I want us to make our own bare frame for a 6-inch FPV quadcopter. It will sell through specialist dealers to experienced pilots, who add their own motors, electronics, camera and battery. They fly fast, outdoors, and crash now and then. They must be able to swap an arm with ordinary hand tools and leave the electronics in place, and the dealer should be able to sell them just that arm. Think about 300 frames a year. It's a premium product: feel and finish count for more than the last bit of cost.

It has to take 152.4 mm propellers with at least 25 mm between neighbouring tips. The motors have four M3 screws on a 16 mm circle, give 20 N each at full throttle and hover near 9,000 rpm. The flight boards use M3 on 20 or 30.5 mm squares; leave room for 40 mm of width and 15 mm of height. The camera is 20 mm wide, with M2 screws 16 mm apart. The video transmitter runs hot, is up to 33.5 mm square and uses M2 on 20 or 25.5 mm squares. There's also a satellite receiver of 22 x 16 x 5.4 mm and two antennas with 3.5 mm stems. Camera and radio gear add up to about 45 g. The battery is a 300 g six-cell pack, up to 37 mm wide and 50 mm high, on two ordinary 15 mm hook-and-loop straps. People haul those to 40 N.

Aim for 205 g bare. Without straps and battery it should fit a case bay of 230 x 230 x 115 mm. Camera tilt should adjust over 40 degrees, with no propellers in the picture, and the camera should feel at most a fifth of the rotors' shake at hover. It must stay attached in a crash.

---

Coordinates: x across, y to the rear, z up from the underside of the front arms.

**What loads the frame**

1. **Thrust.** Each motor pad takes 20 N upward. The pads lie 70 mm outboard of the body screws, so each arm brings in 20 × 70 = 1,400 N·mm.
2. **Straps.** These load the body harder than flight does. Both legs of a strap pull on each anchor: 2 × 40 = 80 N, or about 67 N down and 43 N inward where the legs slant in by 33 degrees. Four anchors press the pack upward with 4 × 67 = 268 N.
3. **Shake.** 9,000 rpm is 150 Hz. The camera mount must swing well below that.

**Where the rotors and the camera go**

4. **Two rotor levels.** The motors stand 184 mm apart across and 168 mm lengthwise, the rear pair 55 mm higher. Tips clear by 184 − 152.4 = 31.6 mm across. Front to rear they are 15.6 mm apart in plan and 57 mm in space. A flat X would also fit the case: 177.4 mm of pitch gives the 25 mm gap. But with all arms low, the rear rotors sit nearer the front ones' wake; with all arms high, the front propellers rise into the picture.
5. **Camera high and behind the front motors.** Its pivot is 65.6 mm above the front pads, and 36 mm ahead of the rear propeller discs.

**A body from two upright plates**

6. **Side frames instead of stacked decks.** Horizontal plates on posts would join the two levels only through slender posts. Two upright 7075 plates, 49 mm high between the arm seats, do it directly and carry the difference between front and rear thrust. They are 6 mm thick because M3 threads enter their edges, which leaves 1.5 mm each side. Pockets up to 4.8 mm deep save mass.
7. **38 mm between them.** That suits the 37 mm pack but not 40 mm boards, so the inner faces are relieved by 4 mm above the deck. The bay there is 46 mm wide.

**Arms that bend before the body does**

8. **Braced arms, lapped in pairs.** A single beam would leave fore-and-aft knocks to its 8 mm tongue. Here a 9.5 mm beam and a 4 × 4 mm brace stand on two screws 36 mm apart. The tongues of each pair meet in a half lap under a third screw, making one cross member. If the seats held none of the bending, all 1,400 N·mm would cross the 3 mm lap beside its screw hole: 1,400 / ((8 − 3.1) × 3² / 6) = 190 MPa, against a yield near 500.
9. **7075 instead of carbon laminate.** Carbon is lighter for its stiffness. But the lap would cut through half its plies, and the deck needs threads in its edge. Between seat and motor pad the arms are milled from 6 to 4 mm, so that they ring below hover. Bays in their undersides leave a 2 mm skin, and slanting ribs resist twist. Where the thin part begins, 77 mm from the motor, the section modulus is 14.3 mm³ and thrust makes 20 × 77 / 14.3 = 108 MPa. The price is mass, and an arm that stays bent after a hard crash: its beam from about 90 N under the motor, less than half of what 6 mm would bear, and its lap from 20 × 500 / 190 = 53 N if the seats held none of the bending.

**Holding the battery**

10. **Strap rails.** Bent 5052 rails, 2 mm thick, sit under the front arms and carry the ears. An ear's root is 7.5 mm wide beside its window: (67 × 3 + 43 × 8.6) / (7.5 × 2² / 6) = 114 MPa, against a yield of 190.
11. **Plate and deck.** The pack presses on a padded 2 mm plate. Two posts and a rubber bumper pass the load to a 2.5 mm deck, which slopes 10 degrees. The deck's edges sit 1 mm deep in grooves of the side frames, and four lugs are tapped for side screws, so there are no loose nuts. I estimate 220 MPa in the deck, still to be tested, also with the tallest pack, whose steeper straps press harder.

**A floating pod**

12. **Soft-mount everything, not the camera alone.** A camera of a few grams would need very soft rubber. With transmitter, receiver and antennas aboard, the pod weighs about 75 g. Four hollow silicone dampers of about 2 N/mm each give √(8,000 / 0.075) / 2π = 52 Hz. At 150 Hz it feels 1 / ((150/52)² − 1), about a seventh.
13. **A screw through each damper.** It carries 7 mm washers over 6 mm holes, so the pod stays on if the rubber pulls out. The lower washer hangs 0.5 mm clear, so it doesn't stiffen the mount.
14. **Pod layout.** Two bent 5052 cheeks stand 20 mm apart, which is the camera's width. An arc slot gives 45 degrees of tilt, held by screw friction. The receiver sits in a block on top and the antennas in two horns behind.
15. **ASA for the printed pieces.** Flexible filament would survive crashes better, but it would add its own give to the dampers and is a worse neighbour for a hot transmitter. ASA can crack, so these are spares.

**Making 300 a year**

- Arms, deck: routed from 7075 plate, without moulds or dies; the deck's threads are tapped in a jig.
- Side frames: milled from 7075 plate, then tapped in the edges.
- Battery plate, damper seats, cheeks, rails: laser cut. Cheeks and rails are also bent; left and right share a blank. Holes beside bends are drilled afterwards, and the cheeks' 0.8 mm recesses are milled.
- Edge strips that guard the nose: routed from 3 mm polycarbonate.
- Bridge, top block, horns: printed, the block and horns with their layers along the loads.
- Battery pad: cut from self-adhesive rubber sheet.
- Dampers: silicone from one small mould; 1,200 a year justify it.
- Posts and spacers: turned from 6061.
- Bought: screws, lock nuts, inserts, limiters, washers, bumper, heat-shrink sleeves, straps with buckles. Screws in tapped holes have nylon patches, because liquid threadlocker would craze the strips.

**Putting it together**

1. Press the inserts into the bridge and the limiters into the horns, hot. Build the pod: block, spacers, cheeks, horns, dampers, then nose bridge and damper seats, and the retaining screws.
2. Join battery plate, posts, bumper and deck; stick on the pad.
3. Screw the edge strips to the side frames, then the side frames to deck and spacer.
4. Shrink a sleeve on each arm's tongue. Screw the rear arms on top, the front arms and rails underneath; bolt the laps.
5. Lower the pod in; fit four seat screws from above and two bridge screws from below.
6. Thread the straps.

The buyer's motor wires run along the arms and in through the side windows. The battery lead ties to the deck's rear ears. For service, six screws free the whole pod and bare the boards. Three screws free a rear arm; a front one also needs the third screw of its strap rail undone. If its tongue sticks in the lap, the partner is loosened too.

**Check against the brief**

- Tip gap 25 mm: met, 31.6 mm at the closest.
- Case bay: met, 206 × 197 × 103 mm, down to the rail ears.
- 205 g: missed. I estimate 233 g, of which the arms are 80 g. This is the cost of aluminium. Will you accept the extra 28 g, or should I work out carbon arms, which need another joint than the lap, and lighten the body as well? At 8.7 cm³ an arm without bays and 1.6 g/cm³, carbon alone saves only 80 − 4 × 8.7 × 1.6 = 24 g.
- 20 N thrust: static strength met, 190 MPa at the lap against a yield near 500. Fatigue at the lap's screw hole and at the beam's step is still to be worked out.
- Resonance: calculated, to be tested, and the main worry. With beams 6 mm thick I estimate that an arm with its motor would ring near 144 Hz, close to hover, and that the loaded frame would twist near 110 Hz. Undamped, such an arm magnifies the shake at hover 1 / ((150/144)² − 1), about 12 times. So the beams are milled to 4 mm. That leaves them 28 of 89 mm⁴, or 0.31 of their stiffness, and about 0.4 with the brace beside them. If the beam makes two thirds of an arm's give, the arm gives 1/3 + (2/3) / 0.4 = 2 times as much and rings at 144 / √2 = 102 Hz, which leaves 1 / ((150/102)² − 1) = 0.9 times and lowers the frame's twist too. If it makes only half, that's 109 Hz and 1.1 times. The beam's own twist under the motor isn't in this sum. Soft arms dull the handling, which is to be tried in flight. Stiffer beams would add mass and lift the twist towards hover.
- Boards: met, 46 mm wide and 17.5 mm high under the largest transmitter with the pod fully down.
- Pack: width met, with 1 mm to spare. Height to be tried; I estimate that 300 mm straps leave about 60 mm for buckle and overlap.
- Transmitter, receiver and antennas: met by size; the sockets' grip on the stems is to be tested. The transmitter's cooling isn't shown: how hot it gets between the vented cheeks, and how hot it makes the ASA block right above it, must be worked out before release.
- Straps at 40 N: the rails' ears met by calculation; their flanges and the deck to be tested.
- Tilt: met, 45 degrees.
- A fifth of the shake: met by calculation for heave only. The pod's pitch and sway aren't in the sum and need one of their own. For the dampers alone it's a seventh, and with the arms 0.9 / 7, about an eighth, or 1.1 / 7, about a sixth, if they ring at 109 Hz. Beams 6 mm thick would miss it, since 12 times a seventh is far more than a fifth. All this is to be tested with motors on and real rubber.
- Propellers out of the picture: to be tested with the buyers' lenses.
- Camera stays on: the washers can't pass the holes; the printed bridge may crack, so a drop test must settle it.
- Arm swap: met, with hex keys and a small spanner. The dealer can sell a single arm, but stocks two sorts: each fits one rear corner and the front corner diagonally opposite.
- Finish: the aluminium is specified as black anodised; look and feel are to be judged on a first sample.
- Cost: not costed.

The frame can't go on sale until a test with the motors on has shown that the arms ring clear of hover, and the arms' fatigue and the transmitter's cooling have been worked out. The model that follows still weighs the 233 g above, and that miss stays open until you have answered the question about it.

design.py (build123d, millimetres) builds the pieces and their assembly, and ends with product, the parts list, where each made piece names the folder of its shop programs. Its other words: bodies: what moves as one, the first standing still; joins: how the copies of a body hold; joints: a tree, each at 0 in the pose drawn; springs: their two ends; order: each copy with the way it comes from, and how far; show: about six seconds of the product at work; in_place: wound, tied or threaded where it sits; yearly: how many are made in a year; spec: the ratings, loads, sizes and flows of such a product; turn: leaves its place by turning. Part 1 of 2:

FILE: design.py
"""Modular 6-inch FPV quadcopter frame, sold bare: four arms on two levels, two side frames, a damped camera pod, battery straps.

Frame coordinates: +x is the aircraft's left, -y its nose, z = 0 the underside of the front arms.
Upright plates are drawn as seen from the left, as (y, z) corners; a third number is a corner's radius.
"""
import math

from build123d import *


# Layout
MOTOR_X, MOTOR_Y = 92, 84
ARM_T = 6
REAR_Z = 55  # underside of the rear arms
LAP_Y, ROOT_Y, BRACE_Y = 42, 34, -2  # screws of a rear arm; the front arms mirror them
SIDE_X, SIDE_T = 19, 6
SCREW_X = SIDE_X + SIDE_T / 2
LEAN = 15
M2, M3 = 2, 3
M2_CLEAR, M3_CLEAR = 2.2, 3.2
THRUST = 20  # N of one rotor at full throttle
STRAP_PULL, STRAP_DRAW = 67, 43  # N downward and inward at each of the four ears, from a strap that is hauled to 40 N
LEAD_IN = 0.3

# Arm, about its lap screw
ARM_ANGLE, BEAM_W, PAD_W = 40, 9.5, 17.5
PAD_BOX = (-11, -12.5, 11, 14.5)  # the pad's shoulders and tip, from the motor's axis
MOTOR_PCD, MOTOR_HOLE, MOTOR_RELIEF = 16, 3.1, 8  # 22xx to 25xx motor base: 4 x M3 on a 16 mm circle
TIP_WINDOW = [(9, 12.5), (4.6, 12.5), (2.1, 10.4), (9, 3.5)]
TONGUE_W, LAP_HALF, LAP_PLAY = 8, 6, 0.2
LINK_IN, LINK_OUT, ARM_END = 27, 31, -49
BRACE_FOOT, BRACE_ANGLE, BRACE_W = 26, 58.5, 4
STEP_DEEP, STEP_ENDS = 2, (33, 78)  # leaves 4 mm: with its motor an arm rings near 100 Hz, well below the 150 Hz of hover
ROUTED_R, MILLED_R = 0.9, 1.6
# Bays in the underside save 3.5 g an arm; their slanting ribs keep the beam from twisting
BAY_STATIONS = [(-86, 2.4), (-70, 2.6), (-55, 3.1), (-40, 3.5), (-25, 3.6), (-8, 3.6)]  # from the motor along the beam, and the half width there
BAY_DEEP, RIB_W, RIB_LEAN = 4, 1.4, 3.2
TONGUE_BAY = [(7.5, -2.7), (23.5, -2.7), (21, 2.7), (7.5, 2.7)]
SLEEVE_X, SLEEVE_L, SLEEVE_T = 6.5, 8.5, 0.4

# Pod suspension
FRONT_DAMPER, REAR_DAMPER = (5.5, -42.7, 36), (19, 15, 54)  # the faces that the barrels stand on
DAMPER_D, DAMPER_NECK, DAMPER_FLANGE_D, DAMPER_SHOULDER_R = 9, 6, 8, 1.4
DAMPER_BARREL, DAMPER_GROOVE, DAMPER_FLANGE = 6, 2, 1.2
DAMPER_BORE, DAMPER_HOLLOW = 4.4, 6.6  # 2 N/mm each in 30 Shore A: a 75 g pod swings at 52 Hz, and feels a seventh of the rotors' 150 Hz at hover
DAMPER_GRIP = 1.8  # the upper neck grips the retaining screw, which hangs free in the lower one
WASHER_D, WASHER_T = 7, 0.5  # wider than the dampers' holes, so that the pod stays on in a crash
WASHER_GAP = 0.5  # below the lower flange: ten times the rotors' shake, so that only a jolt brings the flanges to bear
NUT_FLATS, NUT_HEXAGON, NUT_H = 4, 1.8, 2.8  # M2 nylon-insert nut
SEAT_SCREW_Y = 6.5
SEAT_HALF = [(-4.5, 4.5), (0, 9.5), (3.3, 9.5), (6, 6.2)]  # its outer corners pass the rear arm when the pod is lifted out
HEAVE, PITCH = (-1.5, 1), 1  # what the rubber gives

# Side frame
LEG_Y, LEG_SCREW_Y = 7.2, 13
SEAT_Z = REAR_DAMPER[2] - DAMPER_GROOVE
SIDE_RECESSES = [(19.4, SEAT_Z), (9, 45.8)]  # width and floor, for the damper's seat and for its screw
LIP_Z = 60.5
SIDE_NOSE = [(-16.5, LIP_Z), (-34, 41.5), (-30, 24, 2), (-40, 11)]
BEVEL_W, BEVEL_ANGLE = 5, 30
SIDE_ARCH = [(-27, ARM_T), (-24.5, 8.7, 2), (-5, 8.7, 2), (-2.5, ARM_T)]
SIDE_TAIL = [(18.5, 0, 0.5), (18.5, 17, 8), (22, 25.5, 8), (35.5, 41, 3), (37.5, 48, 3), (37.5, REAR_Z, 0.5)]
SIDE_WINDOW = [(-7.5, 14.5), (9, 14.5), (11.5, 28), (20, 38), (-11.5, 43.5), (-17, 37)]
REBATE_W, REBATE_DEEP = 0.8, 1.2
SIDE_POCKETS = [[(-1.5, 10.2), (-1.5, 13.7), (-10.5, 13.7), (-13, 17.6), (-23.5, 19.3), (-31, 15.5), (-28, 10.2)],
                [(-16.2, 26), (-15.5, 31), (-19, 39.8), (-27.5, 39.8), (-24.5, 26)],
                [(-19.5, 46.1), (6, 41.7), (6, 47.2), (-4.5, 47.2), (-7, 50.3), (-15.5, 50.3)],
                [(20.3, 39.1), (30.5, 37.3), (34.3, 41.6), (26, 41.6), (24, 44.3), (20.3, 44.3)],
                [(26.2, 47.5), (31, 47.5), (31, 53.5), (26.2, 53.5)],
                [(5.3, 8), (17, 8), (17, 12.5), (5.3, 13)]]
NOSE_POCKET = [(-29, 26), (-21, 26), (-24.4, 44), (-21.9, 46.7), (-13.5, 46.7), (-12.5, 59), (-15.8, 59), (-32.4, 41)]  # shallower, as it lies behind the bevel
POCKET_DEEP, NOSE_DEEP = 4.8, 2.8
STACK_RELIEF, RELIEF_DEEP = (-15.5, 40, 1.5, 20), 4  # from and to along the deck, and above it: it opens the bay to 46 for the boards
SPACER_AT, SPACER_D, SPACER_THREAD = (29, 44.5), 4, 7
TAPPED = 5  # in the edges, for 4 mm of screw

# Edge strip
STRIP_T, STRIP_BEVEL = 3, 0.5
STRIP_OUTLINE = [(-2.5, 63), (-20, 67.5), (-42, 45.5), (-31, 20), (-22, 22), (-18.5, 37.5, 3), (-13, 45, 3), (-4, 50), (-0.5, 57)]
STRIP_SCREWS, STRIP_THREAD = [(-10, 53), (-21.5, 43.5)], 4

# Deck and battery plate, in their own sloping plane
DECK_Z, DECK_SLOPE, DECK_T = 19.7, 10, 2.5
DECK_GROOVE, GROOVE_ENDS, GROOVE_PLAY = 1, (-20, 23), 0.2  # the deck's lugs sit so deep in the side frames
DECK_X = SIDE_X + DECK_GROOVE
DECK_TONGUE = (12.5, -36, -25)  # half its width, and where the bridge's feet stand on it
DECK_HALF = [(3, -31), (5, DECK_TONGUE[1]), DECK_TONGUE[:2], (DECK_TONGUE[0], -23), (15.5, -22), (DECK_X, -19), (DECK_X, 0), (17, 2), (17, 8), (DECK_X, 9.5), (DECK_X, 20.5), (26, 20.5), (26, 29.5), (8, 29.5), (4, 25.5)]
STACK_Y, STACK_PATTERNS = 9, (30.5, 20)  # flight controller and speed controller: 30.5 x 30.5 and 20 x 20, M3
DECK_WINDOWS = [(STACK_Y, 16, 11), (-13, 20, 14)]  # middle, width, length
DECK_R, DECK_SCREWS = 1.3, (-14.6, 13)
LUG_X, LUG_W, LUG_T, LUG_THREAD = 11.5, 5, 4, 6  # under the deck, tapped for the side screws
LUG_DROP = (LUG_T - DECK_T) / 2
TIE_HOLES = [(23, 23), (23, 27)]
POSTS, POST_D, POST_L, COUNTERSINK = (-3, -27), 4.5, 5, 4.5
PLATE_T, PLATE_HALF_W, PLATE_ENDS = 2, 12, (-45.5, 26)
PLATE_TAB = (-40.6, 4, 13.7)  # middle, length, reach: they guide the bridge's legs to their place
PLATE_WINDOWS = [(STACK_Y, 16, 11), (-15, 16, 16)]
PLATE_SLOTS = (7.5, -42, 6, 2.5)
STACK_ACCESS, BRIDGE_ACCESS = 6, 8  # notches through which the screws of a 20 mm stack and of the bridge go in
BUMPER_Y, BUMPER_D = 20, 8  # passes the rear strap's pull from the plate to the deck
PAD_T, PAD_FRONT, PAD_HOLE = 1.5, -39, 5
PLATE_DROP = DECK_T / 2 + POST_L + PLATE_T

# Nose bridge
BRIDGE_PLAY, PRINT_PLAY = 0.2, 0.3
BRIDGE_X, BRIDGE_LEG, BRIDGE_TOP, BRIDGE_LIP, BRIDGE_REAR = SIDE_X - STRIP_T - BRIDGE_PLAY, 3, 39, 33, -24
BRIDGE_SIDE = [(-51, BRIDGE_TOP), (-52.7, BRIDGE_LIP), (-47, BRIDGE_LIP), (-46, 31), (-46.5, 20), (-44, 17), (-36, 15.5), (BRIDGE_REAR, 24.5),
               (BRIDGE_REAR, FRONT_DAMPER[2]), (-33, FRONT_DAMPER[2]), (-36, BRIDGE_TOP)]
BRIDGE_HALF = [(9.7, -53), (BRIDGE_X, -42), (BRIDGE_X, -20)]
TRAY_HALF = [(9, -48.5), (BRIDGE_X - BRIDGE_LEG, -41.5), (BRIDGE_X - BRIDGE_LEG, -15)]
TRAY_REAR = -36.5
FOOT_X, BRIDGE_SCREW = 5.5, (9.5, -30)  # two feet stand on the deck, and are screwed down to it from below
INSERT_D, INSERT_L, INSERT_ROOM = 4, 4, 1.5  # M3 heat-set insert

# Pod cheek
CHEEK_X, CHEEK_T, CHEEK_R = 10, 2, 2
FRONT_TAB, REAR_TAB = (-47.5, -37.5), (10.6, 20)
FRONT_TAB_HALF = [(1, FRONT_TAB[0], 1.5), (1, FRONT_TAB[1], 1.5)]
REAR_TAB_END = [(24.5, REAR_TAB[0], 1), (24.5, 16, 1), (20.5, REAR_TAB[1], 1)]
FRONT_BEND_Z = FRONT_DAMPER[2] + DAMPER_BARREL + CHEEK_T + CHEEK_R
REAR_BEND_Z = REAR_DAMPER[2] + DAMPER_BARREL + CHEEK_T + CHEEK_R
CHEEK_TOP = 73.5
CHEEK_BELLY = [(FRONT_TAB[1], 47.3, 1), (-23.5, 48.1, 4), (7.3, 40.4, 2.5), (8.5, 45, 2.5), (5.5, 52.5, 3), (8.8, 62.5), (8.8, REAR_BEND_Z, 0.7), (REAR_TAB[0], REAR_BEND_Z)]
CHEEK_BACK = [(REAR_TAB[1], 65.3, 0.8), (26, 65.3, 2), (26, CHEEK_TOP, 3), (3, CHEEK_TOP, 10), (-40, 87.5, 1.5), (-52, 73, 2), (-53, 68.3, 1.5), (-41.3, 52.7, 1.2), (-42.7, 50.3, 1), (FRONT_TAB[0], 50.3, 1.5)]
POD_SCREWS = [(-22, 79), (22, 69)]
CAMERA_PIVOT, CAMERA_ARC, CAMERA_TILT = (-28.4, 71.6), 16, (206, 251)  # 19 or 20 mm camera, M2, screws 16 apart; 45 degrees of tilt
CAMERA_HOLES = [(-38, 74.5), (-34.7, 73.4), (-40.5, 72), (-37.2, 70.9), (-43, 69.3), (-39.8, 68.3), (-33.8, 68.1), (-36, 65.3)]
VTX_AT, VTX_ANGLE, VTX_PATTERNS = (-4, 59.2), -14, (20, 25.5)  # video transmitter: 20 x 20 and 25.5 x 25.5, M2; a 33.5 mm case stays 19 above the deck
VENT_AT, VENT_ANGLE = (-5.1, 58.6), -18
VTX_VENT = [(-5.6, 8.2), (0, 2), (5.6, 8.2)]
VTX_SLOT = (13.3, 11.5, 11, 2.4)  # offsets above and below, length, width
CHEEK_WINDOWS = [[(-42.5, 78.8), (-33, 76), (-38.7, 84.2)], [(-35, 83.3), (-26.5, 73.5), (-24.5, 80)], [(-33, 61.3), (-29.5, 58), (-19.3, 55.3), (-14.5, 68), (-23.5, 72)]]
CHEEK_RECESS, RECESS_DEEP = [(-43, 78.6), (-26.2, 73.1), (-24.1, 80.3), (-38.8, 84.7)], 0.8  # round the two upper windows

# Top block, for a 16 mm satellite receiver
BLOCK_AT, BLOCK_SLOPE = (-16.8, 89.8), 14
BLOCK_SIDE = [(-24.5, 82.3), (-25.5, 79.5, 2), (-24.5, 75.6, 2), (-19, 75.6, 2), (-17, 79.9), (17.3, 71.4), (19.3, 65.6, 2), (25.4, 65.6, 2.5),
              (25.4, 71, 2), (17.3, 79), (17.3, 81.3, 0.8), (*BLOCK_AT, 1.5)]  # its underside clears a 33.5 mm transmitter
BLOCK_EYE = 6.6  # round the rear spacer
BLOCK_ROOM = (0.5, 50, 16.4, 1.6, 8.2)  # from, to, width, roof, floor
BLOCK_WINDOWS = [(6.3, 10.5, 15.6), (22.6, 14, 14.6)]  # middle, length, width
BLOCK_SLIT = (23.2, 16.5, 4.6, 1.2)  # middle, length, depth, height
BLOCK_BEVEL, BLOCK_SEAM = 0.4, (14.7, 0.5, 0.3)  # the windows' edges; place, width and depth of the seam down each side
FLOOR_WINDOW = (16.5, 23, 10)  # middle, length, width: for the catch and the receiver's lead
# The catch presses a receiver of 22 x 5.4 to the roof, and its barb springs up behind it; it is let go through the rear window
CATCH_W, CATCH = 7, [(3, 8.2), (5, 8.2), (22.7, 6.7), (22.7, 5.9), (23.7, 5.9), (27, 7.5), (27, 8.1), (22.7, 8.1), (5, 9.6), (3, 9.6)]

# Antenna horn
HORN_T, HORN_TOP = 2.4, 79.7
HORN_RIDGE = [(43.5, HORN_TOP), (28, HORN_TOP), (1.5, 77.5)]
HORN_PLAY = 0.1  # its key stops on the cheek's top edge and its leg on the damper's tab, so that it can't turn
HORN_SIDE = [(1.5, 76.2), (15, 71), (15.5, 66.2), (REAR_TAB[1] + HORN_PLAY, 66.2), (REAR_TAB[1] + HORN_PLAY, 60), (24.3, 60), (27, 66), (42, 72), (45.5, 72.7), *HORN_RIDGE]
HORN_KEY = [(9, 0), (9, -0.6), (27, -1.8), (40, 0)]
SOCKET_AT, SOCKET_SPLAY, SOCKET_RISE, SOCKET_L = (32.3, 72.5, -3.6), 12, 20, 13
SOCKET_SECTION = [(4.3, -3), (4.3, 0.9), (3.5, 1.9), (-1.8, 4.2), (-3.4, 3), (-9, 3), (-9, -4), (3.3, -4)]  # inward, up
# The bore leans a little toward the centre plane: a 3.5 mm stem stays 5 clear of the rear propeller
BORE_AT, BORE_RISE, BORE_TOE, BORE_D, BORE_MOUTH = (32, 71.2, -2.4), 22, 0.7, 3.8, 4.2
BORE_LOW, BORE_TAPER = 2.9, 6  # its inner end loses height along the layers: the U.FL plug passes, and the stem wedges fast however the bore prints
LIMITER_D, LIMITER_HEAD = 3.6, (5, 0.6)  # a brass sleeve takes the screw's load past the plastic to the cheek

# Strap rail, about the front brace screw
RAIL_T, RAIL_R, RAIL_IN, RAIL_BEND = 2, 2, -SIDE_T / 2, SIDE_T / 2  # flush with the side frame, so that the battery bay is 38 wide
EAR_Y, EAR_NECK, EAR_W, EAR_SHOULDER, EAR_END = 13.5, 14.5, 21, 5.5, 13
EAR_WINDOW, EAR_WINDOW_END = 7, 5
RAIL_END = 3.5  # beyond the arm's root screw, which holds the rail's front end
STRAP_SLOT, STRAP_SLOT_Z = (17, 2.6), -8.3

# Straps: (x, z, radius) of each turn from the buckle to the tail, + turning left
STRAP_W, STRAP_T = 15, 1.5
WIRE_D, BUCKLE_GAP = 1.6, 6
FOLD_R, SEWN_FROM, SEWN_TO, SEAM_GAP = 2.25, 6.5, 14.5, 0.05
STRAP_Z, STRAP_SAG = STRAP_SLOT_Z - (STRAP_SLOT[1] - STRAP_T) / 2, 11.7  # where it lies in the slots, and how far its return hangs below
FRONT_STRAP = [(-49, STRAP_Z - FOLD_R, -FOLD_R), (-15, STRAP_Z + 3, 3), (-11, 2, -5), (11, 2, -5), (15, STRAP_Z + 3, 3),
               (39, STRAP_Z - STRAP_SAG / 2, -STRAP_SAG / 2), (4, STRAP_Z - STRAP_SAG + 3, -3), (0, -2, 6), (-4, STRAP_Z - STRAP_SAG + 3, -3),
               (-38, STRAP_Z - STRAP_SAG + 6, -6), (-48.5, -18.6, 3.3), (-57, -15.3, 0)]
REAR_STRAP = [(-46, -18, -FOLD_R), (-30, STRAP_Z - 5, -5), (-24.5, STRAP_Z - 3.5, -3.5), (-35, -22.7, 3.4), (10, -20.1, 6), (23, STRAP_Z - 4, -4),
              (54, STRAP_Z - 4, -4), (45, -19.8, -8), (-38, -12.8, -15), (-59, -18, 0)]
REAR_BUCKLE_SWING = 38
STITCH_BOX, STITCH = (9, 11), (1.3, 0.45, 0.25)  # the box; a stitch's length, width and depth
HEM, STITCH_PITCH = 1.2, 2.3


def outline(corners, radius=0):
    """A closed outline through the corners, each rounded by its own radius or by the common one."""
    with BuildSketch() as shape:
        Polygon(*[c[:2] for c in corners], align=None)
        for c in corners:
            if r := c[2] if len(c) > 2 else radius:
                fillet(shape.vertices().sort_by_distance((*c[:2], 0))[0], r)
    return shape.sketch


def both_sides(half):
    return half + [(-c[0], *c[1:]) for c in reversed(half)]


def crossing(p, a, q, b):
    """Where the line through p at angle a meets the line through q at angle b."""
    u, v = Vector(1, 0).rotate(Axis.Z, a), Vector(1, 0).rotate(Axis.Z, b)
    hit = Vector(p) + u * ((Vector(q) - Vector(p)).cross(v).Z / u.cross(v).Z)
    return hit.X, hit.Y


def beside(p, angle, distance):
    """The point that lies so far to the left of p, looking along angle."""
    return p[0] - distance * math.sin(math.radians(angle)), p[1] + distance * math.cos(math.radians(angle))


def places(locations):
    return [(p.position.X, p.position.Y) for p in locations]


def square(side, at=Location()):
    return places(at * p for p in GridLocations(side, side, 2, 2).local_locations)


MOTOR = (MOTOR_X, MOTOR_Y - LAP_Y)
MOTOR_SCREWS = square(MOTOR_PCD / math.sqrt(2), Location((*MOTOR, 0), ARM_ANGLE))
ARM_SCREWS = [(0, 0), (SCREW_X, ROOT_Y - LAP_Y), (SCREW_X, BRACE_Y - LAP_Y)]


def on_beam(side, point, angle):
    """Where a line meets the line that runs so far left of the beam's middle."""
    return crossing(beside(MOTOR, ARM_ANGLE, side), ARM_ANGLE, point, angle)


LINK_TOP = on_beam(-BEAM_W / 2, (LINK_OUT, 0), 90)
BRACE_TIP = on_beam(-BEAM_W / 2, (BRACE_FOOT, ARM_END), BRACE_ANGLE)


def arm_outline():
    low, high = (MOTOR[0] + PAD_BOX[0], MOTOR[1] + PAD_BOX[1]), (MOTOR[0] + PAD_BOX[2], MOTOR[1] + PAD_BOX[3])
    tip, half, heel = LAP_PLAY - LAP_HALF, TONGUE_W / 2, (28, -1.8)
    return outline([
        (tip, -half, 0.5), (SIDE_X - 2, -half), (SIDE_X, -half - 2), (SIDE_X, -13), (LINK_IN, -22.7), (LINK_IN, -36.3), (SIDE_X, -41.5),
        (SIDE_X, ARM_END, 0.5), (BRACE_FOOT, ARM_END, 0.5), BRACE_TIP, on_beam(-BEAM_W / 2, low, 0), on_beam(-PAD_W / 2, low, 0), on_beam(-PAD_W / 2, high, 90),
        (*high, 2.5), on_beam(PAD_W / 2, high, 0), on_beam(PAD_W / 2, low, 90), on_beam(BEAM_W / 2, low, 90), on_beam(BEAM_W / 2, heel, 0),
        heel, (23.2, half, 0.5), (tip, half, 0.5)], 1.6)


def arm_windows():
    inner = beside((BRACE_FOOT, ARM_END), BRACE_ANGLE, BRACE_W)
    brace = outline([crossing(inner, BRACE_ANGLE, (LINK_OUT, 0), 90), on_beam(-BEAM_W / 2, inner, BRACE_ANGLE), (*LINK_TOP, 2)], ROUTED_R)
    return brace, outline([(MOTOR[0] + x, MOTOR[1] + y) for x, y in TIP_WINDOW], ROUTED_R)


def arm_step():
    """Beam and brace are thinned from below, between the link and the motor's pad."""
    near, far = STEP_ENDS
    return outline([(near, ARM_END), (far, ARM_END), (far, MOTOR[1]), (near, MOTOR[1])])


def arm_bays():
    bays, last = [outline(TONGUE_BAY, MILLED_R)], len(BAY_STATIONS) - 2
    for k, ((a, half_a), (b, half_b)) in enumerate(zip(BAY_STATIONS, BAY_STATIONS[1:])):
        a, b, lean_a, lean_b = a + RIB_W / 2, b - RIB_W / 2, (-1) ** k * RIB_LEAN * (k > 0), (-1) ** k * RIB_LEAN * (k < last)
        corners = [(a - lean_a, -half_a), (b + lean_b, -half_b), (b - lean_b, half_b), (a + lean_a, half_a)]
        bays.append(Location((*MOTOR, 0), ARM_ANGLE) * outline(corners, MILLED_R))
    return bays


def make_arm(turned=False):
    """The counter arm is fitted turned over, and so has its bays in the other face."""
    with BuildPart() as arm:
        extrude(arm_outline(), ARM_T)
        for window in arm_windows():
            extrude(window, ARM_T, mode=Mode.SUBTRACT)
        extrude(Pos(Z=ARM_T - STEP_DEEP if turned else 0) * arm_step(), STEP_DEEP, mode=Mode.SUBTRACT)
        for bay in arm_bays():
            extrude(Pos(Z=ARM_T - BAY_DEEP if turned else 0) * bay, BAY_DEEP, mode=Mode.SUBTRACT)
        Box(2 * LAP_HALF, 2 * TONGUE_W, ARM_T, mode=Mode.SUBTRACT)  # half lap
        with Locations(MOTOR):
            Hole(MOTOR_RELIEF / 2)
        with Locations(*MOTOR_SCREWS, *ARM_SCREWS):
            Hole(MOTOR_HOLE / 2)
    return arm.part


def make_counter_arm():
    return make_arm(turned=True)


def make_sleeve():
    with BuildPart() as sleeve:
        with BuildSketch(Plane.YZ):
            RectangleRounded(TONGUE_W + 2 * SLEEVE_T, ARM_T + 2 * SLEEVE_T, 1.5 * SLEEVE_T)
            Rectangle(TONGUE_W, ARM_T, mode=Mode.SUBTRACT)
        extrude(amount=SLEEVE_L)
    return sleeve.part


DECK_SIDE = Location((0, DECK_Z, 0), -DECK_SLOPE)  # the deck's middle plane, as seen from the side
DECK_HOLES = places(DECK_SIDE * Pos(y, -LUG_DROP) for y in DECK_SCREWS)
LIP_Y = ARM_END + LAP_Y - LAP_PLAY
NOSE_Y = SIDE_NOSE[-1][0]
BEVEL_DEEP = BEVEL_W * math.tan(math.radians(BEVEL_ANGLE))
TOP_THREADS = [(ROOT_Y, REAR_Z, M3), (BRACE_Y, REAR_Z, M3), *[(REAR_DAMPER[1] + s * SEAT_SCREW_Y, SEAT_Z, M2) for s in (-1, 1)]]
FOOT_THREADS = [(-ROOT_Y, ARM_T, M3), (-BRACE_Y, ARM_T, M3), (LEG_SCREW_Y, 0, M3)]


def side_outline(step_radius=0):
    return outline([*SIDE_NOSE, (NOSE_Y, ARM_T), *SIDE_ARCH, (LEG_Y, ARM_T, step_radius), (LEG_Y, 0), *SIDE_TAIL, (LIP_Y, REAR_Z, step_radius), (LIP_Y, LIP_Z)])


def bevel_outline(inset=0):
    """The side frame's nose, closed far outside the piece."""
    with BuildSketch() as nose:
        add(outline([*SIDE_NOSE, (NOSE_Y, -20), (60, -20), (60, LIP_Z)]))
        if inset:
            offset(amount=-inset, kind=Kind.INTERSECTION)
    return nose.sketch


def side_window(inset=0):
    with BuildSketch() as window:
        Polygon(*SIDE_WINDOW, align=None)
        if inset:
            offset(amount=-inset, kind=Kind.INTERSECTION)
        fillet(window.vertices(), MILLED_R)
    return window.sketch


def deck_groove(wider=0):
    with BuildSketch() as groove:
        with Locations(DECK_SIDE * Pos(sum(GROOVE_ENDS) / 2, -LUG_DROP)):
            SlotCenterToCenter(GROOVE_ENDS[1] - GROOVE_ENDS[0], LUG_T + GROOVE_PLAY + 2 * wider)
    return groove.sketch


def stack_relief():
    front, rear, low, high = STACK_RELIEF
    return DECK_SIDE * Pos(0, DECK_T / 2) * outline([(front, low), (rear, low), (rear, high), (front, high)], MILLED_R)


def make_side_frame(hand=1):
    """The left one; z = 0 is its inner face."""
    with BuildPart() as side:
        loft([Pos(Z=SIDE_T - BEVEL_DEEP) * bevel_outline(), Pos(Z=SIDE_T) * bevel_outline(BEVEL_W)], ruled=True)
        extrude(bevel_outline(), SIDE_T - BEVEL_DEEP)
        extrude(side_outline(), SIDE_T, mode=Mode.INTERSECT)
        for width, floor in SIDE_RECESSES:
            with Locations((REAR_DAMPER[1], REAR_Z)):
                Box(width, 2 * (REAR_Z - floor), 3 * SIDE_T, mode=Mode.SUBTRACT)
        extrude(side_window(REBATE_W), SIDE_T, mode=Mode.SUBTRACT)
        extrude(Pos(Z=SIDE_T) * side_window(), -REBATE_DEEP, mode=Mode.SUBTRACT)
        for pocket in SIDE_POCKETS:
            extrude(outline(pocket, MILLED_R), POCKET_DEEP, mode=Mode.SUBTRACT)
        extrude(outline(NOSE_POCKET, MILLED_R), NOSE_DEEP, mode=Mode.SUBTRACT)
        extrude(stack_relief(), RELIEF_DEEP, mode=Mode.SUBTRACT)
        extrude(deck_groove(), DECK_GROOVE, mode=Mode.SUBTRACT)
        extrude(deck_groove(LEAD_IN), LEAD_IN, taper=45, mode=Mode.SUBTRACT)
        with Locations(*DECK_HOLES, SPACER_AT):
            Hole(M2_CLEAR / 2)
        with Locations(*STRIP_SCREWS):
            Hole(M2 / 2, STRIP_THREAD)
        for y, z, d in TOP_THREADS + FOOT_THREADS:
            with Locations(Location((y, z, SIDE_T / 2), (90, 0, 0))):
                Cylinder(d / 2, 2 * TAPPED, mode=Mode.SUBTRACT)
        if hand < 0:
            mirror(about=Plane.XY, mode=Mode.REPLACE)
    return side.part


def make_edge_strip():
    with BuildPart() as strip:
        extrude(outline(STRIP_OUTLINE, 1), STRIP_T)
        chamfer(strip.edges().filter_by(Plane.XY), STRIP_BEVEL)
        with Locations(*STRIP_SCREWS):
            Hole(M2_CLEAR / 2)
    return strip.part


def windows(rows):
    return [outline([(-w / 2, y - l / 2), (w / 2, y - l / 2), (w / 2, y + l / 2), (-w / 2, y + l / 2)], 2) for y, w, l in rows]


STACK_HOLES = [p for side in STACK_PATTERNS for p in square(side, Pos(0, STACK_Y))]
ACCESS = [*[(p, STACK_ACCESS) for p in square(STACK_PATTERNS[1], Pos(0, STACK_Y))], *[(p, BRIDGE_ACCESS) for p in both_sides([(BRIDGE_SCREW[0] + 1, BRIDGE_SCREW[1])])]]


def deck_outline():
    return outline(both_sides(DECK_HALF), DECK_R)


def deck_lugs():
    return [outline([(s * LUG_X, y - LUG_W / 2, 1), (s * DECK_X, y - LUG_W / 2), (s * DECK_X, y + LUG_W / 2), (s * LUG_X, y + LUG_W / 2, 1)]) for s in (-1, 1) for y in DECK_SCREWS]


def make_deck():
    """z = 0 is the underside, from which the lugs hang."""
    with BuildPart() as deck:
        extrude(deck_outline(), DECK_T)
        for lug in deck_lugs():
            extrude(lug, LUG_T - DECK_T, dir=(0, 0, -1))
        for window in windows(DECK_WINDOWS):
            extrude(window, DECK_T, mode=Mode.SUBTRACT)
        with Locations(*STACK_HOLES, *both_sides([BRIDGE_SCREW])):
            Hole(MOTOR_HOLE / 2)
        with Locations(*both_sides(TIE_HOLES)):
            Hole(M2_CLEAR / 2)
        with Locations(*[(0, y) for y in POSTS]):
            Hole(M2 / 2)
        with Locations(*[Location((s * DECK_X, y, DECK_T / 2 - LUG_DROP), (0, 90 * s, 0)) for s in (-1, 1) for y in DECK_SCREWS]):
            Hole(M2 / 2, LUG_THREAD)
    return deck.part


def notched(shape):
    with BuildSketch() as plate:
        add(shape)
        for place, d in ACCESS:
            with Locations(place):
                Circle(d / 2, mode=Mode.SUBTRACT)
        fillet([v for v in plate.vertices() if any(math.isclose(math.dist((v.X, v.Y), p), d / 2) for p, d in ACCESS)], 0.5)
    return plate.sketch


def plate_outline():
    y, length, reach = PLATE_TAB
    tab = [(PLATE_HALF_W, y - length / 2), (reach, y - length / 2), (reach, y + length / 2), (PLATE_HALF_W, y + length / 2)]
    return notched(outline(both_sides([(PLATE_HALF_W, PLATE_ENDS[0], 1), *tab, (PLATE_HALF_W, PLATE_ENDS[1], 3)]), 0.5))


def plate_slots():
    x, y, length, width = PLATE_SLOTS
    return [outline([(s * x + a * length / 2, y + b * width / 2) for a, b in ((-1, -1), (1, -1), (1, 1), (-1, 1))], 1.2) for s in (-1, 1)]


def make_battery_plate():
    """z = 0 is the underside, which faces the battery."""
    with BuildPart() as plate:
        extrude(plate_outline(), PLATE_T)
        for window in windows(PLATE_WINDOWS) + plate_slots():
            extrude(window, PLATE_T, mode=Mode.SUBTRACT)
        with Locations(*[Location((0, y, 0), (180, 0, 0)) for y in POSTS]):
            CounterSinkHole(M2_CLEAR / 2, COUNTERSINK / 2, counter_sink_angle=90)
    return plate.part


def pad_outline():
    return notched(outline(both_sides([(PLATE_HALF_W - 0.5, PAD_FRONT), (PLATE_HALF_W - 0.5, PLATE_ENDS[1] - 0.5)]), 2))


def make_battery_pad():
    with BuildPart() as pad:
        extrude(pad_outline(), PAD_T)
        for window in windows(PLATE_WINDOWS):
            extrude(window, PAD_T, mode=Mode.SUBTRACT)
        with Locations(*[(0, y) for y in POSTS]):
            Hole(PAD_HOLE / 2)
    return pad.part


def make_post():
    with BuildPart() as post:
        Cylinder(POST_D / 2, POST_L, align=(Align.CENTER, Align.CENTER, Align.MIN))
        chamfer(post.edges().filter_by(GeomType.CIRCLE), 0.3)
        Hole(M2_CLEAR / 2)
    return post.part


def make_spacer(length):
    """A round M2 spacer, tapped at both ends."""
    with BuildPart() as spacer:
        Cylinder(SPACER_D / 2, length, align=(Align.CENTER, Align.CENTER, Align.MIN))
        chamfer(spacer.edges().filter_by(GeomType.CIRCLE), 0.3)
        with Locations((0, 0, 0), (0, 0, length)):
            Hole(M2 / 2, SPACER_THREAD)
    return spacer.part


def make_frame_spacer():
    return make_spacer(2 * SIDE_X)


def make_pod_spacer():
    return make_spacer(2 * CHEEK_X)


SEAT_HOLES = [(SCREW_X - REAR_DAMPER[0], s * SEAT_SCREW_Y) for s in (-1, 1)]


def seat_outline():
    return outline(SEAT_HALF + [(x, -y) for x, y in reversed(SEAT_HALF)], 1)


def make_damper_seat():
    with BuildPart() as seat:
        extrude(seat_outline(), DAMPER_GROOVE)
        Hole(DAMPER_NECK / 2)
        with Locations(*SEAT_HOLES):
            Hole(M2_CLEAR / 2)
    return seat.part


def damper_section():
    """From the screw's hole down the inside, and up the outside."""
    bore, neck, flange, top = DAMPER_BORE / 2, DAMPER_NECK / 2, DAMPER_FLANGE_D / 2, DAMPER_BARREL + DAMPER_GROOVE
    turned = lambda corners: [(c[0], DAMPER_BARREL - c[1], *c[2:]) for c in reversed(corners)]
    inside = [(bore, DAMPER_BARREL - 0.7, 0.3), (DAMPER_HOLLOW / 2, DAMPER_BARREL - 1.3, 0.8)]
    outside = [(DAMPER_D / 2, DAMPER_BARREL, DAMPER_SHOULDER_R), (neck, DAMPER_BARREL), (neck, top), (flange, top, 0.5), (flange, top + DAMPER_FLANGE, 0.5)]
    grip = [(DAMPER_GRIP / 2, top + DAMPER_FLANGE), (DAMPER_GRIP / 2, top - 0.5), (bore, DAMPER_BARREL + 0.5)]
    return outline([*grip, *inside, *turned(inside), (bore, -DAMPER_GROOVE - DAMPER_FLANGE), *turned(outside), *outside])


def make_damper():
    """z = 0 is the foot of the barrel."""
    with BuildPart() as damper:
        revolve(Plane.XZ * damper_section(), Axis.Z)
    return damper.part


ON_DECK = Location((0, 0, DECK_Z), (-DECK_SLOPE, 0, 0))
INSERTS = [ON_DECK * Location((x, y, DECK_T / 2), (180, 0, 0)) for x, y in both_sides([BRIDGE_SCREW])]


def make_nose_bridge():
    """Drawn in frame coordinates."""
    floor, inner = FRONT_DAMPER[2], BRIDGE_X - BRIDGE_LEG
    tab = DECK_SIDE * Pos(PLATE_TAB[0], PLATE_T / 2 - PLATE_DROP)
    sole = places(DECK_SIDE * Pos(y, DECK_T / 2) for y in DECK_TONGUE[1:])
    with BuildPart() as bridge:
        extrude(Plane.YZ * outline(BRIDGE_SIDE), BRIDGE_X, both=True)
        extrude(outline(both_sides(BRIDGE_HALF), 1), BRIDGE_TOP, mode=Mode.INTERSECT)
        extrude(Pos(Z=floor) * outline(both_sides(TRAY_HALF), 2), BRIDGE_TOP, mode=Mode.SUBTRACT)
        extrude(outline(both_sides(TRAY_HALF), 2), floor - DAMPER_GROOVE, mode=Mode.SUBTRACT)
        extrude(outline(both_sides([(inner, -60), (inner, 0)])), BRIDGE_LIP, mode=Mode.SUBTRACT)
        extrude(outline(both_sides([(inner, TRAY_REAR), (inner, 0)])), BRIDGE_TOP, mode=Mode.SUBTRACT)
        for x in (FOOT_X, -inner):
            extrude(Plane.YZ.offset(x) * outline([*sole, (sole[1][0], floor), (TRAY_REAR, floor), (TRAY_REAR, floor - DAMPER_GROOVE)]), inner - FOOT_X)
        with Locations(*both_sides([FRONT_DAMPER[:2]])):
            Hole(DAMPER_NECK / 2)
        with BuildSketch(Plane.YZ):
            with Locations(tab):
                RectangleRounded(PLATE_TAB[1] + 2 * PRINT_PLAY, PLATE_T + 2 * PRINT_PLAY, 0.4)
        extrude(amount=BRIDGE_X, both=True, mode=Mode.SUBTRACT)
        with Locations((0, tab.position.X, tab.position.Y)):  # grooves lead the tabs up to their slots
            Box(2 * (PLATE_TAB[2] + BRIDGE_PLAY), PLATE_TAB[1] + 3 * PRINT_PLAY, 10, align=(Align.CENTER, Align.CENTER, Align.MAX), mode=Mode.SUBTRACT)
        with Locations(*INSERTS):
            Hole(INSERT_D / 2, INSERT_L + INSERT_ROOM)
    return bridge.part


def bend_section(inner_radius, thickness):
    """A quarter ring in the first quadrant."""
    with BuildSketch() as ring:
        Circle(inner_radius + thickness)
        Circle(inner_radius, mode=Mode.SUBTRACT)
        Rectangle(20, 20, align=Align.MIN, mode=Mode.INTERSECT)
    return ring.sketch


VTX, VENT = Location((*VTX_AT, 0), VTX_ANGLE), Location((*VENT_AT, 0), VENT_ANGLE)
VTX_HOLES = [p for side in VTX_PATTERNS for p in square(side, VTX)]
CHEEK_HOLES = [CAMERA_PIVOT, *CAMERA_HOLES, *VTX_HOLES, *POD_SCREWS]


def cheek_cutouts():
    with BuildSketch() as cuts:
        for window in CHEEK_WINDOWS:
            add(outline(window, 0.8))
        with Locations(VENT):
            with PolarLocations(0, 4):
                add(outline(VTX_VENT, 1))
        with Locations(VENT * Pos(0, VTX_SLOT[0]), VENT * Pos(0, -VTX_SLOT[1])):
            SlotOverall(*VTX_SLOT[2:])
        with BuildLine(mode=Mode.PRIVATE) as tilt:
            CenterArc(CAMERA_PIVOT, CAMERA_ARC, CAMERA_TILT[0], CAMERA_TILT[1] - CAMERA_TILT[0])
        SlotArc(tilt.edge(), M2_CLEAR)
    return cuts.sketch


def make_cheek(hand=1):
    """The left one; z = 0 is its inner face. The front tab is bent inward, the rear one outward."""
    front_x, rear_x = CHEEK_X - CHEEK_R, CHEEK_X + CHEEK_T + CHEEK_R
    front_tab, rear_tab = (Plane((0, z - CHEEK_R - CHEEK_T, -CHEEK_X), (0, 0, 1), (0, 1, 0)) for z in (FRONT_BEND_Z, REAR_BEND_Z))
    with BuildPart() as cheek:
        extrude(outline([(FRONT_TAB[0], FRONT_BEND_Z), (FRONT_TAB[1], FRONT_BEND_Z), *CHEEK_BELLY, (REAR_TAB[1], REAR_BEND_Z), *CHEEK_BACK]), CHEEK_T)
        extrude(cheek_cutouts(), CHEEK_T, mode=Mode.SUBTRACT)
        extrude(Pos(Z=CHEEK_T) * outline(CHEEK_RECESS, ROUTED_R), -RECESS_DEEP, mode=Mode.SUBTRACT)
        with Locations(*CHEEK_HOLES):
            Hole(M2_CLEAR / 2)
        extrude(Plane((FRONT_TAB[0], FRONT_BEND_Z, -CHEEK_R), (0, -1, 0), (-1, 0, 0)) * bend_section(CHEEK_R, CHEEK_T), FRONT_TAB[0] - FRONT_TAB[1])
        extrude(Plane((REAR_TAB[0], REAR_BEND_Z, CHEEK_T + CHEEK_R), (0, -1, 0), (1, 0, 0)) * bend_section(CHEEK_R, CHEEK_T), REAR_TAB[1] - REAR_TAB[0])
        extrude(front_tab * outline([(front_x, FRONT_TAB[0]), *FRONT_TAB_HALF, (front_x, FRONT_TAB[1])]), CHEEK_T)
        extrude(rear_tab * outline([(rear_x, REAR_TAB[0]), *REAR_TAB_END, (rear_x, REAR_TAB[1])]), CHEEK_T)
        for tab, damper in ((front_tab, FRONT_DAMPER), (rear_tab, REAR_DAMPER)):
            with Locations(tab.location * Pos(*damper[:2], CHEEK_T / 2)):
                Cylinder(DAMPER_NECK / 2, 2 * CHEEK_T, mode=Mode.SUBTRACT)
        if hand < 0:
            mirror(about=Plane.XY, mode=Mode.REPLACE)
    return cheek.part


def make_top_block():
    """z runs across the pod, from its middle."""
    roof = Plane(Location((*BLOCK_AT, 0), -BLOCK_SLOPE) * Rot(X=90))  # x along the roof, z down into the block
    start, end, width, below, floor = BLOCK_ROOM
    with BuildPart() as block:
        extrude(outline(BLOCK_SIDE), CHEEK_X - 0.1, both=True)
        with BuildSketch(roof.offset(below)):
            with Locations(((start + end) / 2, 0)):
                Rectangle(end - start, width)
        extrude(amount=floor - below, mode=Mode.SUBTRACT)
        with Locations(POD_SCREWS[1]):
            Cylinder(BLOCK_EYE / 2, width)
        with BuildSketch(roof.offset(below)):
            for middle, length, across in BLOCK_WINDOWS:
                with Locations((middle, 0)):
                    RectangleRounded(length, across, 1.5)
        extrude(amount=-2 * below, mode=Mode.SUBTRACT)
        for middle, length, across in BLOCK_WINDOWS:
            with BuildSketch(roof):
                with Locations((middle, 0)):
                    RectangleRounded(length + 2 * BLOCK_BEVEL, across + 2 * BLOCK_BEVEL, 1.5 + BLOCK_BEVEL)
            extrude(amount=BLOCK_BEVEL, taper=45, mode=Mode.SUBTRACT)
        with BuildSketch(roof.offset(floor)):
            with Locations((FLOOR_WINDOW[0], 0)):
                RectangleRounded(*FLOOR_WINDOW[1:], 0.7)
        extrude(amount=floor, mode=Mode.SUBTRACT)
        extrude(Location((*BLOCK_AT, 0), -BLOCK_SLOPE) * outline([(x, -depth) for x, depth in CATCH]), CATCH_W / 2, both=True)
        with Locations(*[roof.location * Pos(BLOCK_SEAM[0], s * (CHEEK_X - 0.1), 0) for s in (-1, 1)]):
            Box(BLOCK_SEAM[1], 2 * BLOCK_SEAM[2], 3 * floor, mode=Mode.SUBTRACT)
        with Locations(roof.location * Pos(BLOCK_SLIT[0], 0, BLOCK_SLIT[2])):
            Box(BLOCK_SLIT[1], 2 * CHEEK_X, BLOCK_SLIT[3], mode=Mode.SUBTRACT)
        with Locations(*POD_SCREWS):
            Hole((SPACER_D + PRINT_PLAY) / 2)
    return block.part


def make_horn(hand=1):
    """The left one; z = 0 lies on the cheek. Its socket is closed all round an antenna's stem."""
    socket = Plane(Location(SOCKET_AT, (0, -SOCKET_SPLAY, SOCKET_RISE)) * Rot(Y=90))
    bore = Plane(Location(BORE_AT, BORE_RISE) * Rot(Y=90 + BORE_TOE))  # x inward, z along the stem
    with BuildPart() as horn:
        extrude(socket * outline(SOCKET_SECTION), SOCKET_L, dir=socket.z_dir)
        extrude(Plane.XZ.offset(-HORN_TOP) * outline(HORN_KEY), HORN_TOP - CHEEK_TOP - HORN_PLAY)
        extrude(Pos(Z=HORN_T) * outline([(1.5, 50), (60, 50), (60, HORN_TOP), *HORN_RIDGE[1:]]), -20, mode=Mode.INTERSECT)
        extrude(outline(HORN_SIDE), HORN_T)
        with BuildSketch(bore):
            Ellipse(BORE_D / 2, BORE_LOW / 2)
        with BuildSketch(bore.offset(BORE_TAPER)):
            Circle(BORE_D / 2)
        loft(ruled=True, mode=Mode.SUBTRACT)
        with BuildSketch(bore.offset(BORE_TAPER)):
            Circle(BORE_D / 2)
        extrude(amount=SOCKET_L, mode=Mode.SUBTRACT)
        with Locations(bore.location * Pos(Z=SOCKET_L + 0.5)):
            Cone(BORE_D / 2, BORE_MOUTH / 2, 2, mode=Mode.SUBTRACT)
        with Locations((*POD_SCREWS[1], HORN_T)):
            CounterBoreHole(LIMITER_D / 2, LIMITER_HEAD[0] / 2, LIMITER_HEAD[1])
        if hand < 0:
            mirror(about=Plane.XY, mode=Mode.REPLACE)
    return horn.part


RAIL_HOLES = [(0, y + BRACE_Y) for y in (LEG_SCREW_Y, -BRACE_Y, -ROOT_Y)]
RAIL_HALF, RAIL_FRONT = EAR_Y + EAR_NECK / 2, RAIL_HOLES[-1][1] - RAIL_END
EAR_HALF = [(EAR_NECK / 2, 0.5 - EAR_SHOULDER, 1), (EAR_W / 2, -EAR_SHOULDER, 1.5), (EAR_W / 2, -EAR_END, 2.5)]


def rail_flange():
    return outline([(RAIL_IN, RAIL_FRONT, 2.5), (RAIL_BEND, RAIL_FRONT, 2.5), (RAIL_BEND, RAIL_HALF), (RAIL_IN, RAIL_HALF, 3)])


def make_strap_rail(hand=1):
    """The left one; z = 0 is the top of its flange. The front ear hangs between the arm's two screws."""
    drop, ear_x, neck = RAIL_R + RAIL_T, RAIL_BEND + RAIL_R, EAR_NECK / 2
    with BuildPart() as rail:
        extrude(rail_flange(), -RAIL_T)
        for y in (-EAR_Y, EAR_Y):
            extrude(Plane.XZ.offset(-y) * Pos(RAIL_BEND, -drop) * bend_section(RAIL_R, RAIL_T), neck, both=True)
            extrude(Plane.YZ.offset(ear_x) * Pos(y, 0) * outline(both_sides([(neck, -drop), *EAR_HALF])), RAIL_T)
            with BuildSketch(Plane.YZ.offset(RAIL_BEND)):
                with Locations((y, 0)):
                    RectangleRounded(EAR_WINDOW, 2 * EAR_WINDOW_END, 1.5)
                with Locations((y, STRAP_SLOT_Z)):
                    RectangleRounded(*STRAP_SLOT, 0.8)
            extrude(amount=drop, mode=Mode.SUBTRACT)
        with Locations(*RAIL_HOLES):
            Hole(M3_CLEAR / 2)
        if hand < 0:
            mirror(about=Plane.YZ, mode=Mode.REPLACE)
    return rail.part


def strap_runs(turns):
    """The straight runs between a strap's turns, each as its start, its end and its heading."""
    runs = []
    for (*a, ra), (*b, rb) in zip(turns, turns[1:]):
        heading = math.degrees(math.atan2(b[1] - a[1], b[0] - a[0]) - math.asin((rb - ra) / math.dist(a, b)))
        runs.append((beside(a, heading, -ra), beside(b, heading, -rb), heading))
    return runs


def stitches():
    """A box stitch with its cross, as (x, y, angle) of each stitch."""
    a, b = STITCH_BOX[0] / 2, STITCH_BOX[1] / 2
    seams = [((-a, -b), (a, -b)), ((a, -b), (a, b)), ((a, b), (-a, b)), ((-a, b), (-a, -b)), ((-a, -b), (a, b)), ((-a, b), (a, -b))]
    return [(p[0] + (q[0] - p[0]) * k, p[1] + (q[1] - p[1]) * k, math.degrees(math.atan2(q[1] - p[1], q[0] - p[0]))) for p, q in seams for k in (0.17, 0.39, 0.61, 0.83)]


def hem_stitches(length):
    """Along both edges of a straight run."""
    return [Pos(STITCH_PITCH * (k + 0.5), s * (STRAP_W / 2 - HEM)) for k in range(int(length / STITCH_PITCH)) for s in (-1, 1)]


def run_plane(point, heading):
    """On a strap's middle, x along it and z to its left."""
    return Plane((point[0], 0, point[1]), Vector(1, 0, 0).rotate(Axis.Y, -heading), Vector(0, 0, 1).rotate(Axis.Y, -heading))


STITCH_AT = STITCH_BOX[0] / 2 + 3  # from the fold round the buckle


def with_sewn_end(turns):
    """The strap's end is folded back round the buckle and lies under the first run."""
    start, _, heading = strap_runs(turns)[0]
    under = Location((*beside(start, heading, -STRAP_T - SEAM_GAP), 0), heading)
    end, knee = places([under * Pos(SEWN_TO, 0), under * Pos(SEWN_FROM, -FOLD_R)])
    return [(*end, 0), (*knee, FOLD_R), *turns]

def make_strap(turns):
    runs = strap_runs(with_sewn_end(turns))
    with BuildPart() as strap:
        with BuildSketch(Plane.XZ):
            with BuildLine():
                for side in (-STRAP_T / 2, STRAP_T / 2):
                    for run, after in zip(runs, runs[1:] + [None]):
                        straight = Line(beside(run[0], run[2], side), beside(run[1], run[2], side))
                        if after:
                            TangentArc(straight @ 1, beside(after[0], after[2], side), tangent=straight % 1)
                for end, heading in (runs[0][::2], runs[-1][1:]):
                    Line(beside(end, heading, -STRAP_T / 2), beside(end, heading, STRAP_T / 2))
            make_face()
        extrude(amount=STRAP_W / 2, both=True)
        with BuildSketch(run_plane(*runs[-1][1:])):  # round tail
            Rectangle(STRAP_W, STRAP_W + 1)
            with Locations((-STRAP_W / 2, 0)):
                Circle(STRAP_W / 2, mode=Mode.SUBTRACT)
        extrude(amount=STRAP_T, both=True, mode=Mode.SUBTRACT)
        with BuildSketch(run_plane(*runs[2][::2]).offset(STRAP_T / 2)):
            with Locations(*[Location((STITCH_AT + x, y, 0), angle) for x, y, angle in stitches()]):
                Rectangle(*STITCH[:2])
            with Locations(*hem_stitches(math.dist(*runs[2][:2]))):
                Rectangle(*STITCH[:2])
        extrude(amount=-STITCH[2], mode=Mode.SUBTRACT)
        with BuildSketch(run_plane(*runs[-1][1:]).offset(-STRAP_T / 2)):  # the hem runs round the tail
            with Locations((-STRAP_W / 2, 0)):
                with PolarLocations(STRAP_W / 2 - HEM, 9, -80, 180):
                    Rectangle(*STITCH[1::-1])
            for place in hem_stitches(math.dist(*runs[-1][:2]) - STRAP_W / 2):
                with Locations(Rot(Z=180) * Pos(X=STRAP_W / 2) * place):
                    Rectangle(*STITCH[:2])
        extrude(amount=STITCH[2], mode=Mode.SUBTRACT)
        with Locations(run_plane(*runs[0][::2]).location * Pos(3, 0, -STRAP_T / 2)):  # the seam closes the fold
            Box(5, STITCH_BOX[1], STRAP_T / 2)
    return strap.part


def make_front_strap():
    return make_strap(FRONT_STRAP)


def make_rear_strap():
    return make_strap(REAR_STRAP)


def make_buckle():
    """A welded oval ring; the origin lies in the bar that the strap is folded round."""
    with BuildPart() as buckle:
        for z in (0, -BUCKLE_GAP):
            with Locations(Location((0, 0, z), (90, 0, 0))):
                Cylinder(WIRE_D / 2, STRAP_W)
        for side in (-1, 1):
            with BuildSketch(Plane.XZ.offset(side * STRAP_W / 2)):
                Circle(WIRE_D / 2)
            revolve(axis=Axis((0, -side * STRAP_W / 2, -BUCKLE_GAP / 2), (side, 0, 0)), revolution_arc=180)
    return buckle.part


def make_cap_screw(length):
    """ISO 4762 M3."""
    with BuildPart() as screw:
        revolve(Plane.XZ * outline([(0, -length), (1.15, -length), (1.5, 0.35 - length), (1.5, 0), (2.75, 0), (2.75, 3, 0.35), (0, 3)]), Axis.Z)
        with BuildSketch(Plane.XY.offset(3)):
            RegularPolygon(1.25, 6, major_radius=False)
        extrude(amount=-1.65, mode=Mode.SUBTRACT)
    return screw.part


def make_button_screw(length):
    """M2, with the head of ISO 7380."""
    with BuildPart() as screw:
        with BuildSketch(Plane.XZ):
            with BuildLine():
                Polyline((0.9, 1.3), (0, 1.3), (0, -length), (0.75, -length), (1, 0.25 - length), (1, 0), (1.75, 0), (1.75, 0.3))
                RadiusArc((1.75, 0.3), (0.9, 1.3), -1.8)
            make_face()
        revolve(axis=Axis.Z)
        with BuildSketch(Plane.XY.offset(1.3)):
            RegularPolygon(0.65, 6, major_radius=False)
        extrude(amount=-0.9, mode=Mode.SUBTRACT)
    return screw.part


def make_insert():
    with BuildPart() as insert:
        Cylinder(INSERT_D / 2, INSERT_L, align=(Align.CENTER, Align.CENTER, Align.MAX))
        Hole(M3 / 2)
    return insert.part


def make_limiter():
    """z = 0 is the face of its head."""
    with BuildPart() as limiter:
        Cylinder(LIMITER_D / 2, HORN_T, align=(Align.CENTER, Align.CENTER, Align.MAX))
        Cylinder(LIMITER_HEAD[0] / 2, LIMITER_HEAD[1], align=(Align.CENTER, Align.CENTER, Align.MAX))
        Hole(M2_CLEAR / 2)
    return limiter.part


def make_washer():
    with BuildPart() as washer:
        Cylinder(WASHER_D / 2, WASHER_T, align=(Align.CENTER, Align.CENTER, Align.MIN))
        Hole(M2_CLEAR / 2)
    return washer.part


def make_bumper():
    with BuildPart() as bumper:
        Cylinder(BUMPER_D / 2, POST_L, align=(Align.CENTER, Align.CENTER, Align.MIN))
        fillet(bumper.edges().sort_by(Axis.Z)[-1], 0.8)
    return bumper.part


def make_countersunk_screw(length):
    """ISO 10642 M2."""
    with BuildPart() as screw:
        revolve(Plane.XZ * outline([(0, -length), (0.8, -length), (1, 0.2 - length), (1, -1.24), (2.24, 0), (0, 0)]), Axis.Z)
        with BuildSketch():
            RegularPolygon(0.65, 6, major_radius=False)
        extrude(amount=-0.9, mode=Mode.SUBTRACT)
    return screw.part


def make_lock_nut(d, flats, hexagon, height):
    """With a nylon insert."""
    with BuildPart() as nut:
        with BuildSketch():
            RegularPolygon(flats / 2, 6, major_radius=False)
        extrude(amount=hexagon)
        revolve(Plane.XZ * outline([(0, hexagon), (0.475 * flats, hexagon), (0.475 * flats, height, 0.12 * flats), (0, height)]), Axis.Z)
        Hole(d / 2)
    return nut.part


# Places
FRAME = Rot(X=LEAN) * Pos(Y=MOTOR_Y + PAD_BOX[3])
FRAME = Pos(Y=-(FRAME * Pos()).position.Y) * FRAME
DECK = FRAME * ON_DECK
ARMS = {"Arm-1": FRAME * Location((0, LAP_Y, REAR_Z)), "Arm-2": FRAME * Location((0, -LAP_Y, 0), (0, 0, 180)),
        "Counter arm-1": FRAME * Location((0, LAP_Y, REAR_Z + ARM_T), (0, 180, 0)), "Counter arm-2": FRAME * Location((0, -LAP_Y, ARM_T), (180, 0, 0))}
HANDS = (1, -1)
DAMPERS = [(s * x, y, z) for x, y, z in (FRONT_DAMPER, REAR_DAMPER) for s in HANDS]
DAMPER_END = DAMPER_GROOVE + DAMPER_FLANGE
WASHERS = (-DAMPER_END - WASHER_GAP - WASHER_T, DAMPER_BARREL + DAMPER_END)
STRAP_Y = (-BRACE_Y - EAR_Y, -BRACE_Y + EAR_Y)
DOWN = Rot(X=180)


def upright(x):
    """The place of a plate that stands at x."""
    return FRAME * Plane.YZ.offset(x).location


def across(x, y, z, way):
    """The place of a screw whose head looks along x, to the left or the right."""
    return FRAME * Location((x, y, z), (0, 90 * way, 0))


def in_fold(turns, y, swing):
    """The place of a buckle that hangs in its strap's fold."""
    return FRAME * Location((turns[0][0], y, turns[0][1]), (0, -swing, 0)) * Pos(Z=STRAP_T / 2 + WIRE_D / 2 - FOLD_R)


if __name__ == "__main__":
    arm, counter_arm, sleeve, strip, seat = make_arm(), make_counter_arm(), make_sleeve(), make_edge_strip(), make_damper_seat()
    damper, post, pod_spacer, buckle, insert, limiter = make_damper(), make_post(), make_pod_spacer(), make_buckle(), make_insert(), make_limiter()
    rail_screw, bridge_screw, arm_screw, through_screw = (make_cap_screw(length) for length in (6, 6, 10, 12))
    short_screw, long_screw, deck_screw, damper_screw = (make_button_screw(length) for length in (6, 10, 10, 18))
    plate_screw, washer = make_countersunk_screw(10), make_washer()
    lap_nut, small_nut = make_lock_nut(M3, 5.5, 2.4, 4), make_lock_nut(M2, NUT_FLATS, NUT_HEXAGON, NUT_H)
    outer = SIDE_X + SIDE_T
    assembly = Compound(children=[
        upright(SIDE_X) * make_side_frame(1),  # Left side frame-1
        upright(-SIDE_X) * make_side_frame(-1),  # Right side frame-1
        *[ARMS[f"Arm-{n}"] * arm for n in (1, 2)],  # Arm
        *[ARMS[f"Counter arm-{n}"] * counter_arm for n in (1, 2)],  # Counter arm
        *[place * Pos(SLEEVE_X, 0, ARM_T / 2) * sleeve for place in ARMS.values()],  # Sleeve
        *[upright(x) * strip for x in (SIDE_X - STRIP_T, -SIDE_X)],  # Edge strip
        DECK * Pos(Z=-DECK_T / 2) * make_deck(),  # Deck-1
        DECK * Pos(Z=-PLATE_DROP) * make_battery_plate(),  # Battery plate-1
        DECK * Pos(Z=-PLATE_DROP - PAD_T) * make_battery_pad(),  # Battery pad-1
        *[DECK * Pos(0, y, PLATE_T - PLATE_DROP) * post for y in POSTS],  # Post
        DECK * Pos(0, BUMPER_Y, PLATE_T - PLATE_DROP) * make_bumper(),  # Bumper-1
        across(-SIDE_X, *SPACER_AT, 1) * make_frame_spacer(),  # Frame spacer-1
        FRAME * make_nose_bridge(),  # Nose bridge-1
        *[FRAME * Location((s * REAR_DAMPER[0], REAR_DAMPER[1], SEAT_Z), 90 - 90 * s) * seat for s in HANDS],  # Damper seat
        *[FRAME * Pos(at) * damper for at in DAMPERS],  # Damper
        upright(CHEEK_X) * make_cheek(1),  # Left cheek-1
        upright(-CHEEK_X) * make_cheek(-1),  # Right cheek-1
        upright(0) * make_top_block(),  # Top block-1
        upright(CHEEK_X + CHEEK_T) * make_horn(1),  # Left horn-1
        upright(-CHEEK_X - CHEEK_T) * make_horn(-1),  # Right horn-1
        *[across(-CHEEK_X, *at, 1) * pod_spacer for at in POD_SCREWS],  # Pod spacer
        FRAME * Pos(SCREW_X, -BRACE_Y, 0) * make_strap_rail(1),  # Strap rail-1
        FRAME * Pos(-SCREW_X, -BRACE_Y, 0) * make_strap_rail(-1),  # Right strap rail-1
        FRAME * Pos(Y=STRAP_Y[0]) * make_front_strap(),  # Front strap-1
        FRAME * Pos(Y=STRAP_Y[1]) * make_rear_strap(),  # Rear strap-1
        in_fold(FRONT_STRAP, STRAP_Y[0], 0) * buckle,  # Buckle-1
        in_fold(REAR_STRAP, STRAP_Y[1], REAR_BUCKLE_SWING) * buckle,  # Buckle-2
        *[FRAME * Pos(s * SCREW_X, y, REAR_Z + ARM_T) * arm_screw for y in (ROOT_Y, BRACE_Y) for s in HANDS],  # Arm screw
        FRAME * Pos(0, LAP_Y, REAR_Z + ARM_T) * through_screw,  # Through screw-1
        FRAME * Pos(0, -LAP_Y, 0) * DOWN * through_screw,  # Through screw-2
        *[FRAME * Pos(s * SCREW_X, -y, -RAIL_T) * DOWN * through_screw for y in (BRACE_Y, ROOT_Y) for s in HANDS],  # Through screw
        FRAME * Pos(0, LAP_Y, REAR_Z) * DOWN * lap_nut,  # Lap nut-1
        FRAME * Pos(0, -LAP_Y, ARM_T) * lap_nut,  # Lap nut-2
        *[FRAME * Pos(s * SCREW_X, LEG_SCREW_Y, -RAIL_T) * DOWN * rail_screw for s in HANDS],  # Rail screw
        *[across(s * (SIDE_X - STRIP_T), *at, -s) * short_screw for s in HANDS for at in STRIP_SCREWS],  # Short screw
        *[FRAME * Pos(s * SCREW_X, REAR_DAMPER[1] + y, REAR_DAMPER[2]) * short_screw for s in HANDS for _, y in SEAT_HOLES],  # Short screw
        *[across(s * (CHEEK_X + CHEEK_T), *POD_SCREWS[0], s) * short_screw for s in HANDS],  # Short screw
        *[across(s * (CHEEK_X + CHEEK_T + HORN_T), *POD_SCREWS[1], s) * long_screw for s in HANDS],  # Long screw
        *[across(s * outer, *SPACER_AT, s) * long_screw for s in HANDS],  # Long screw
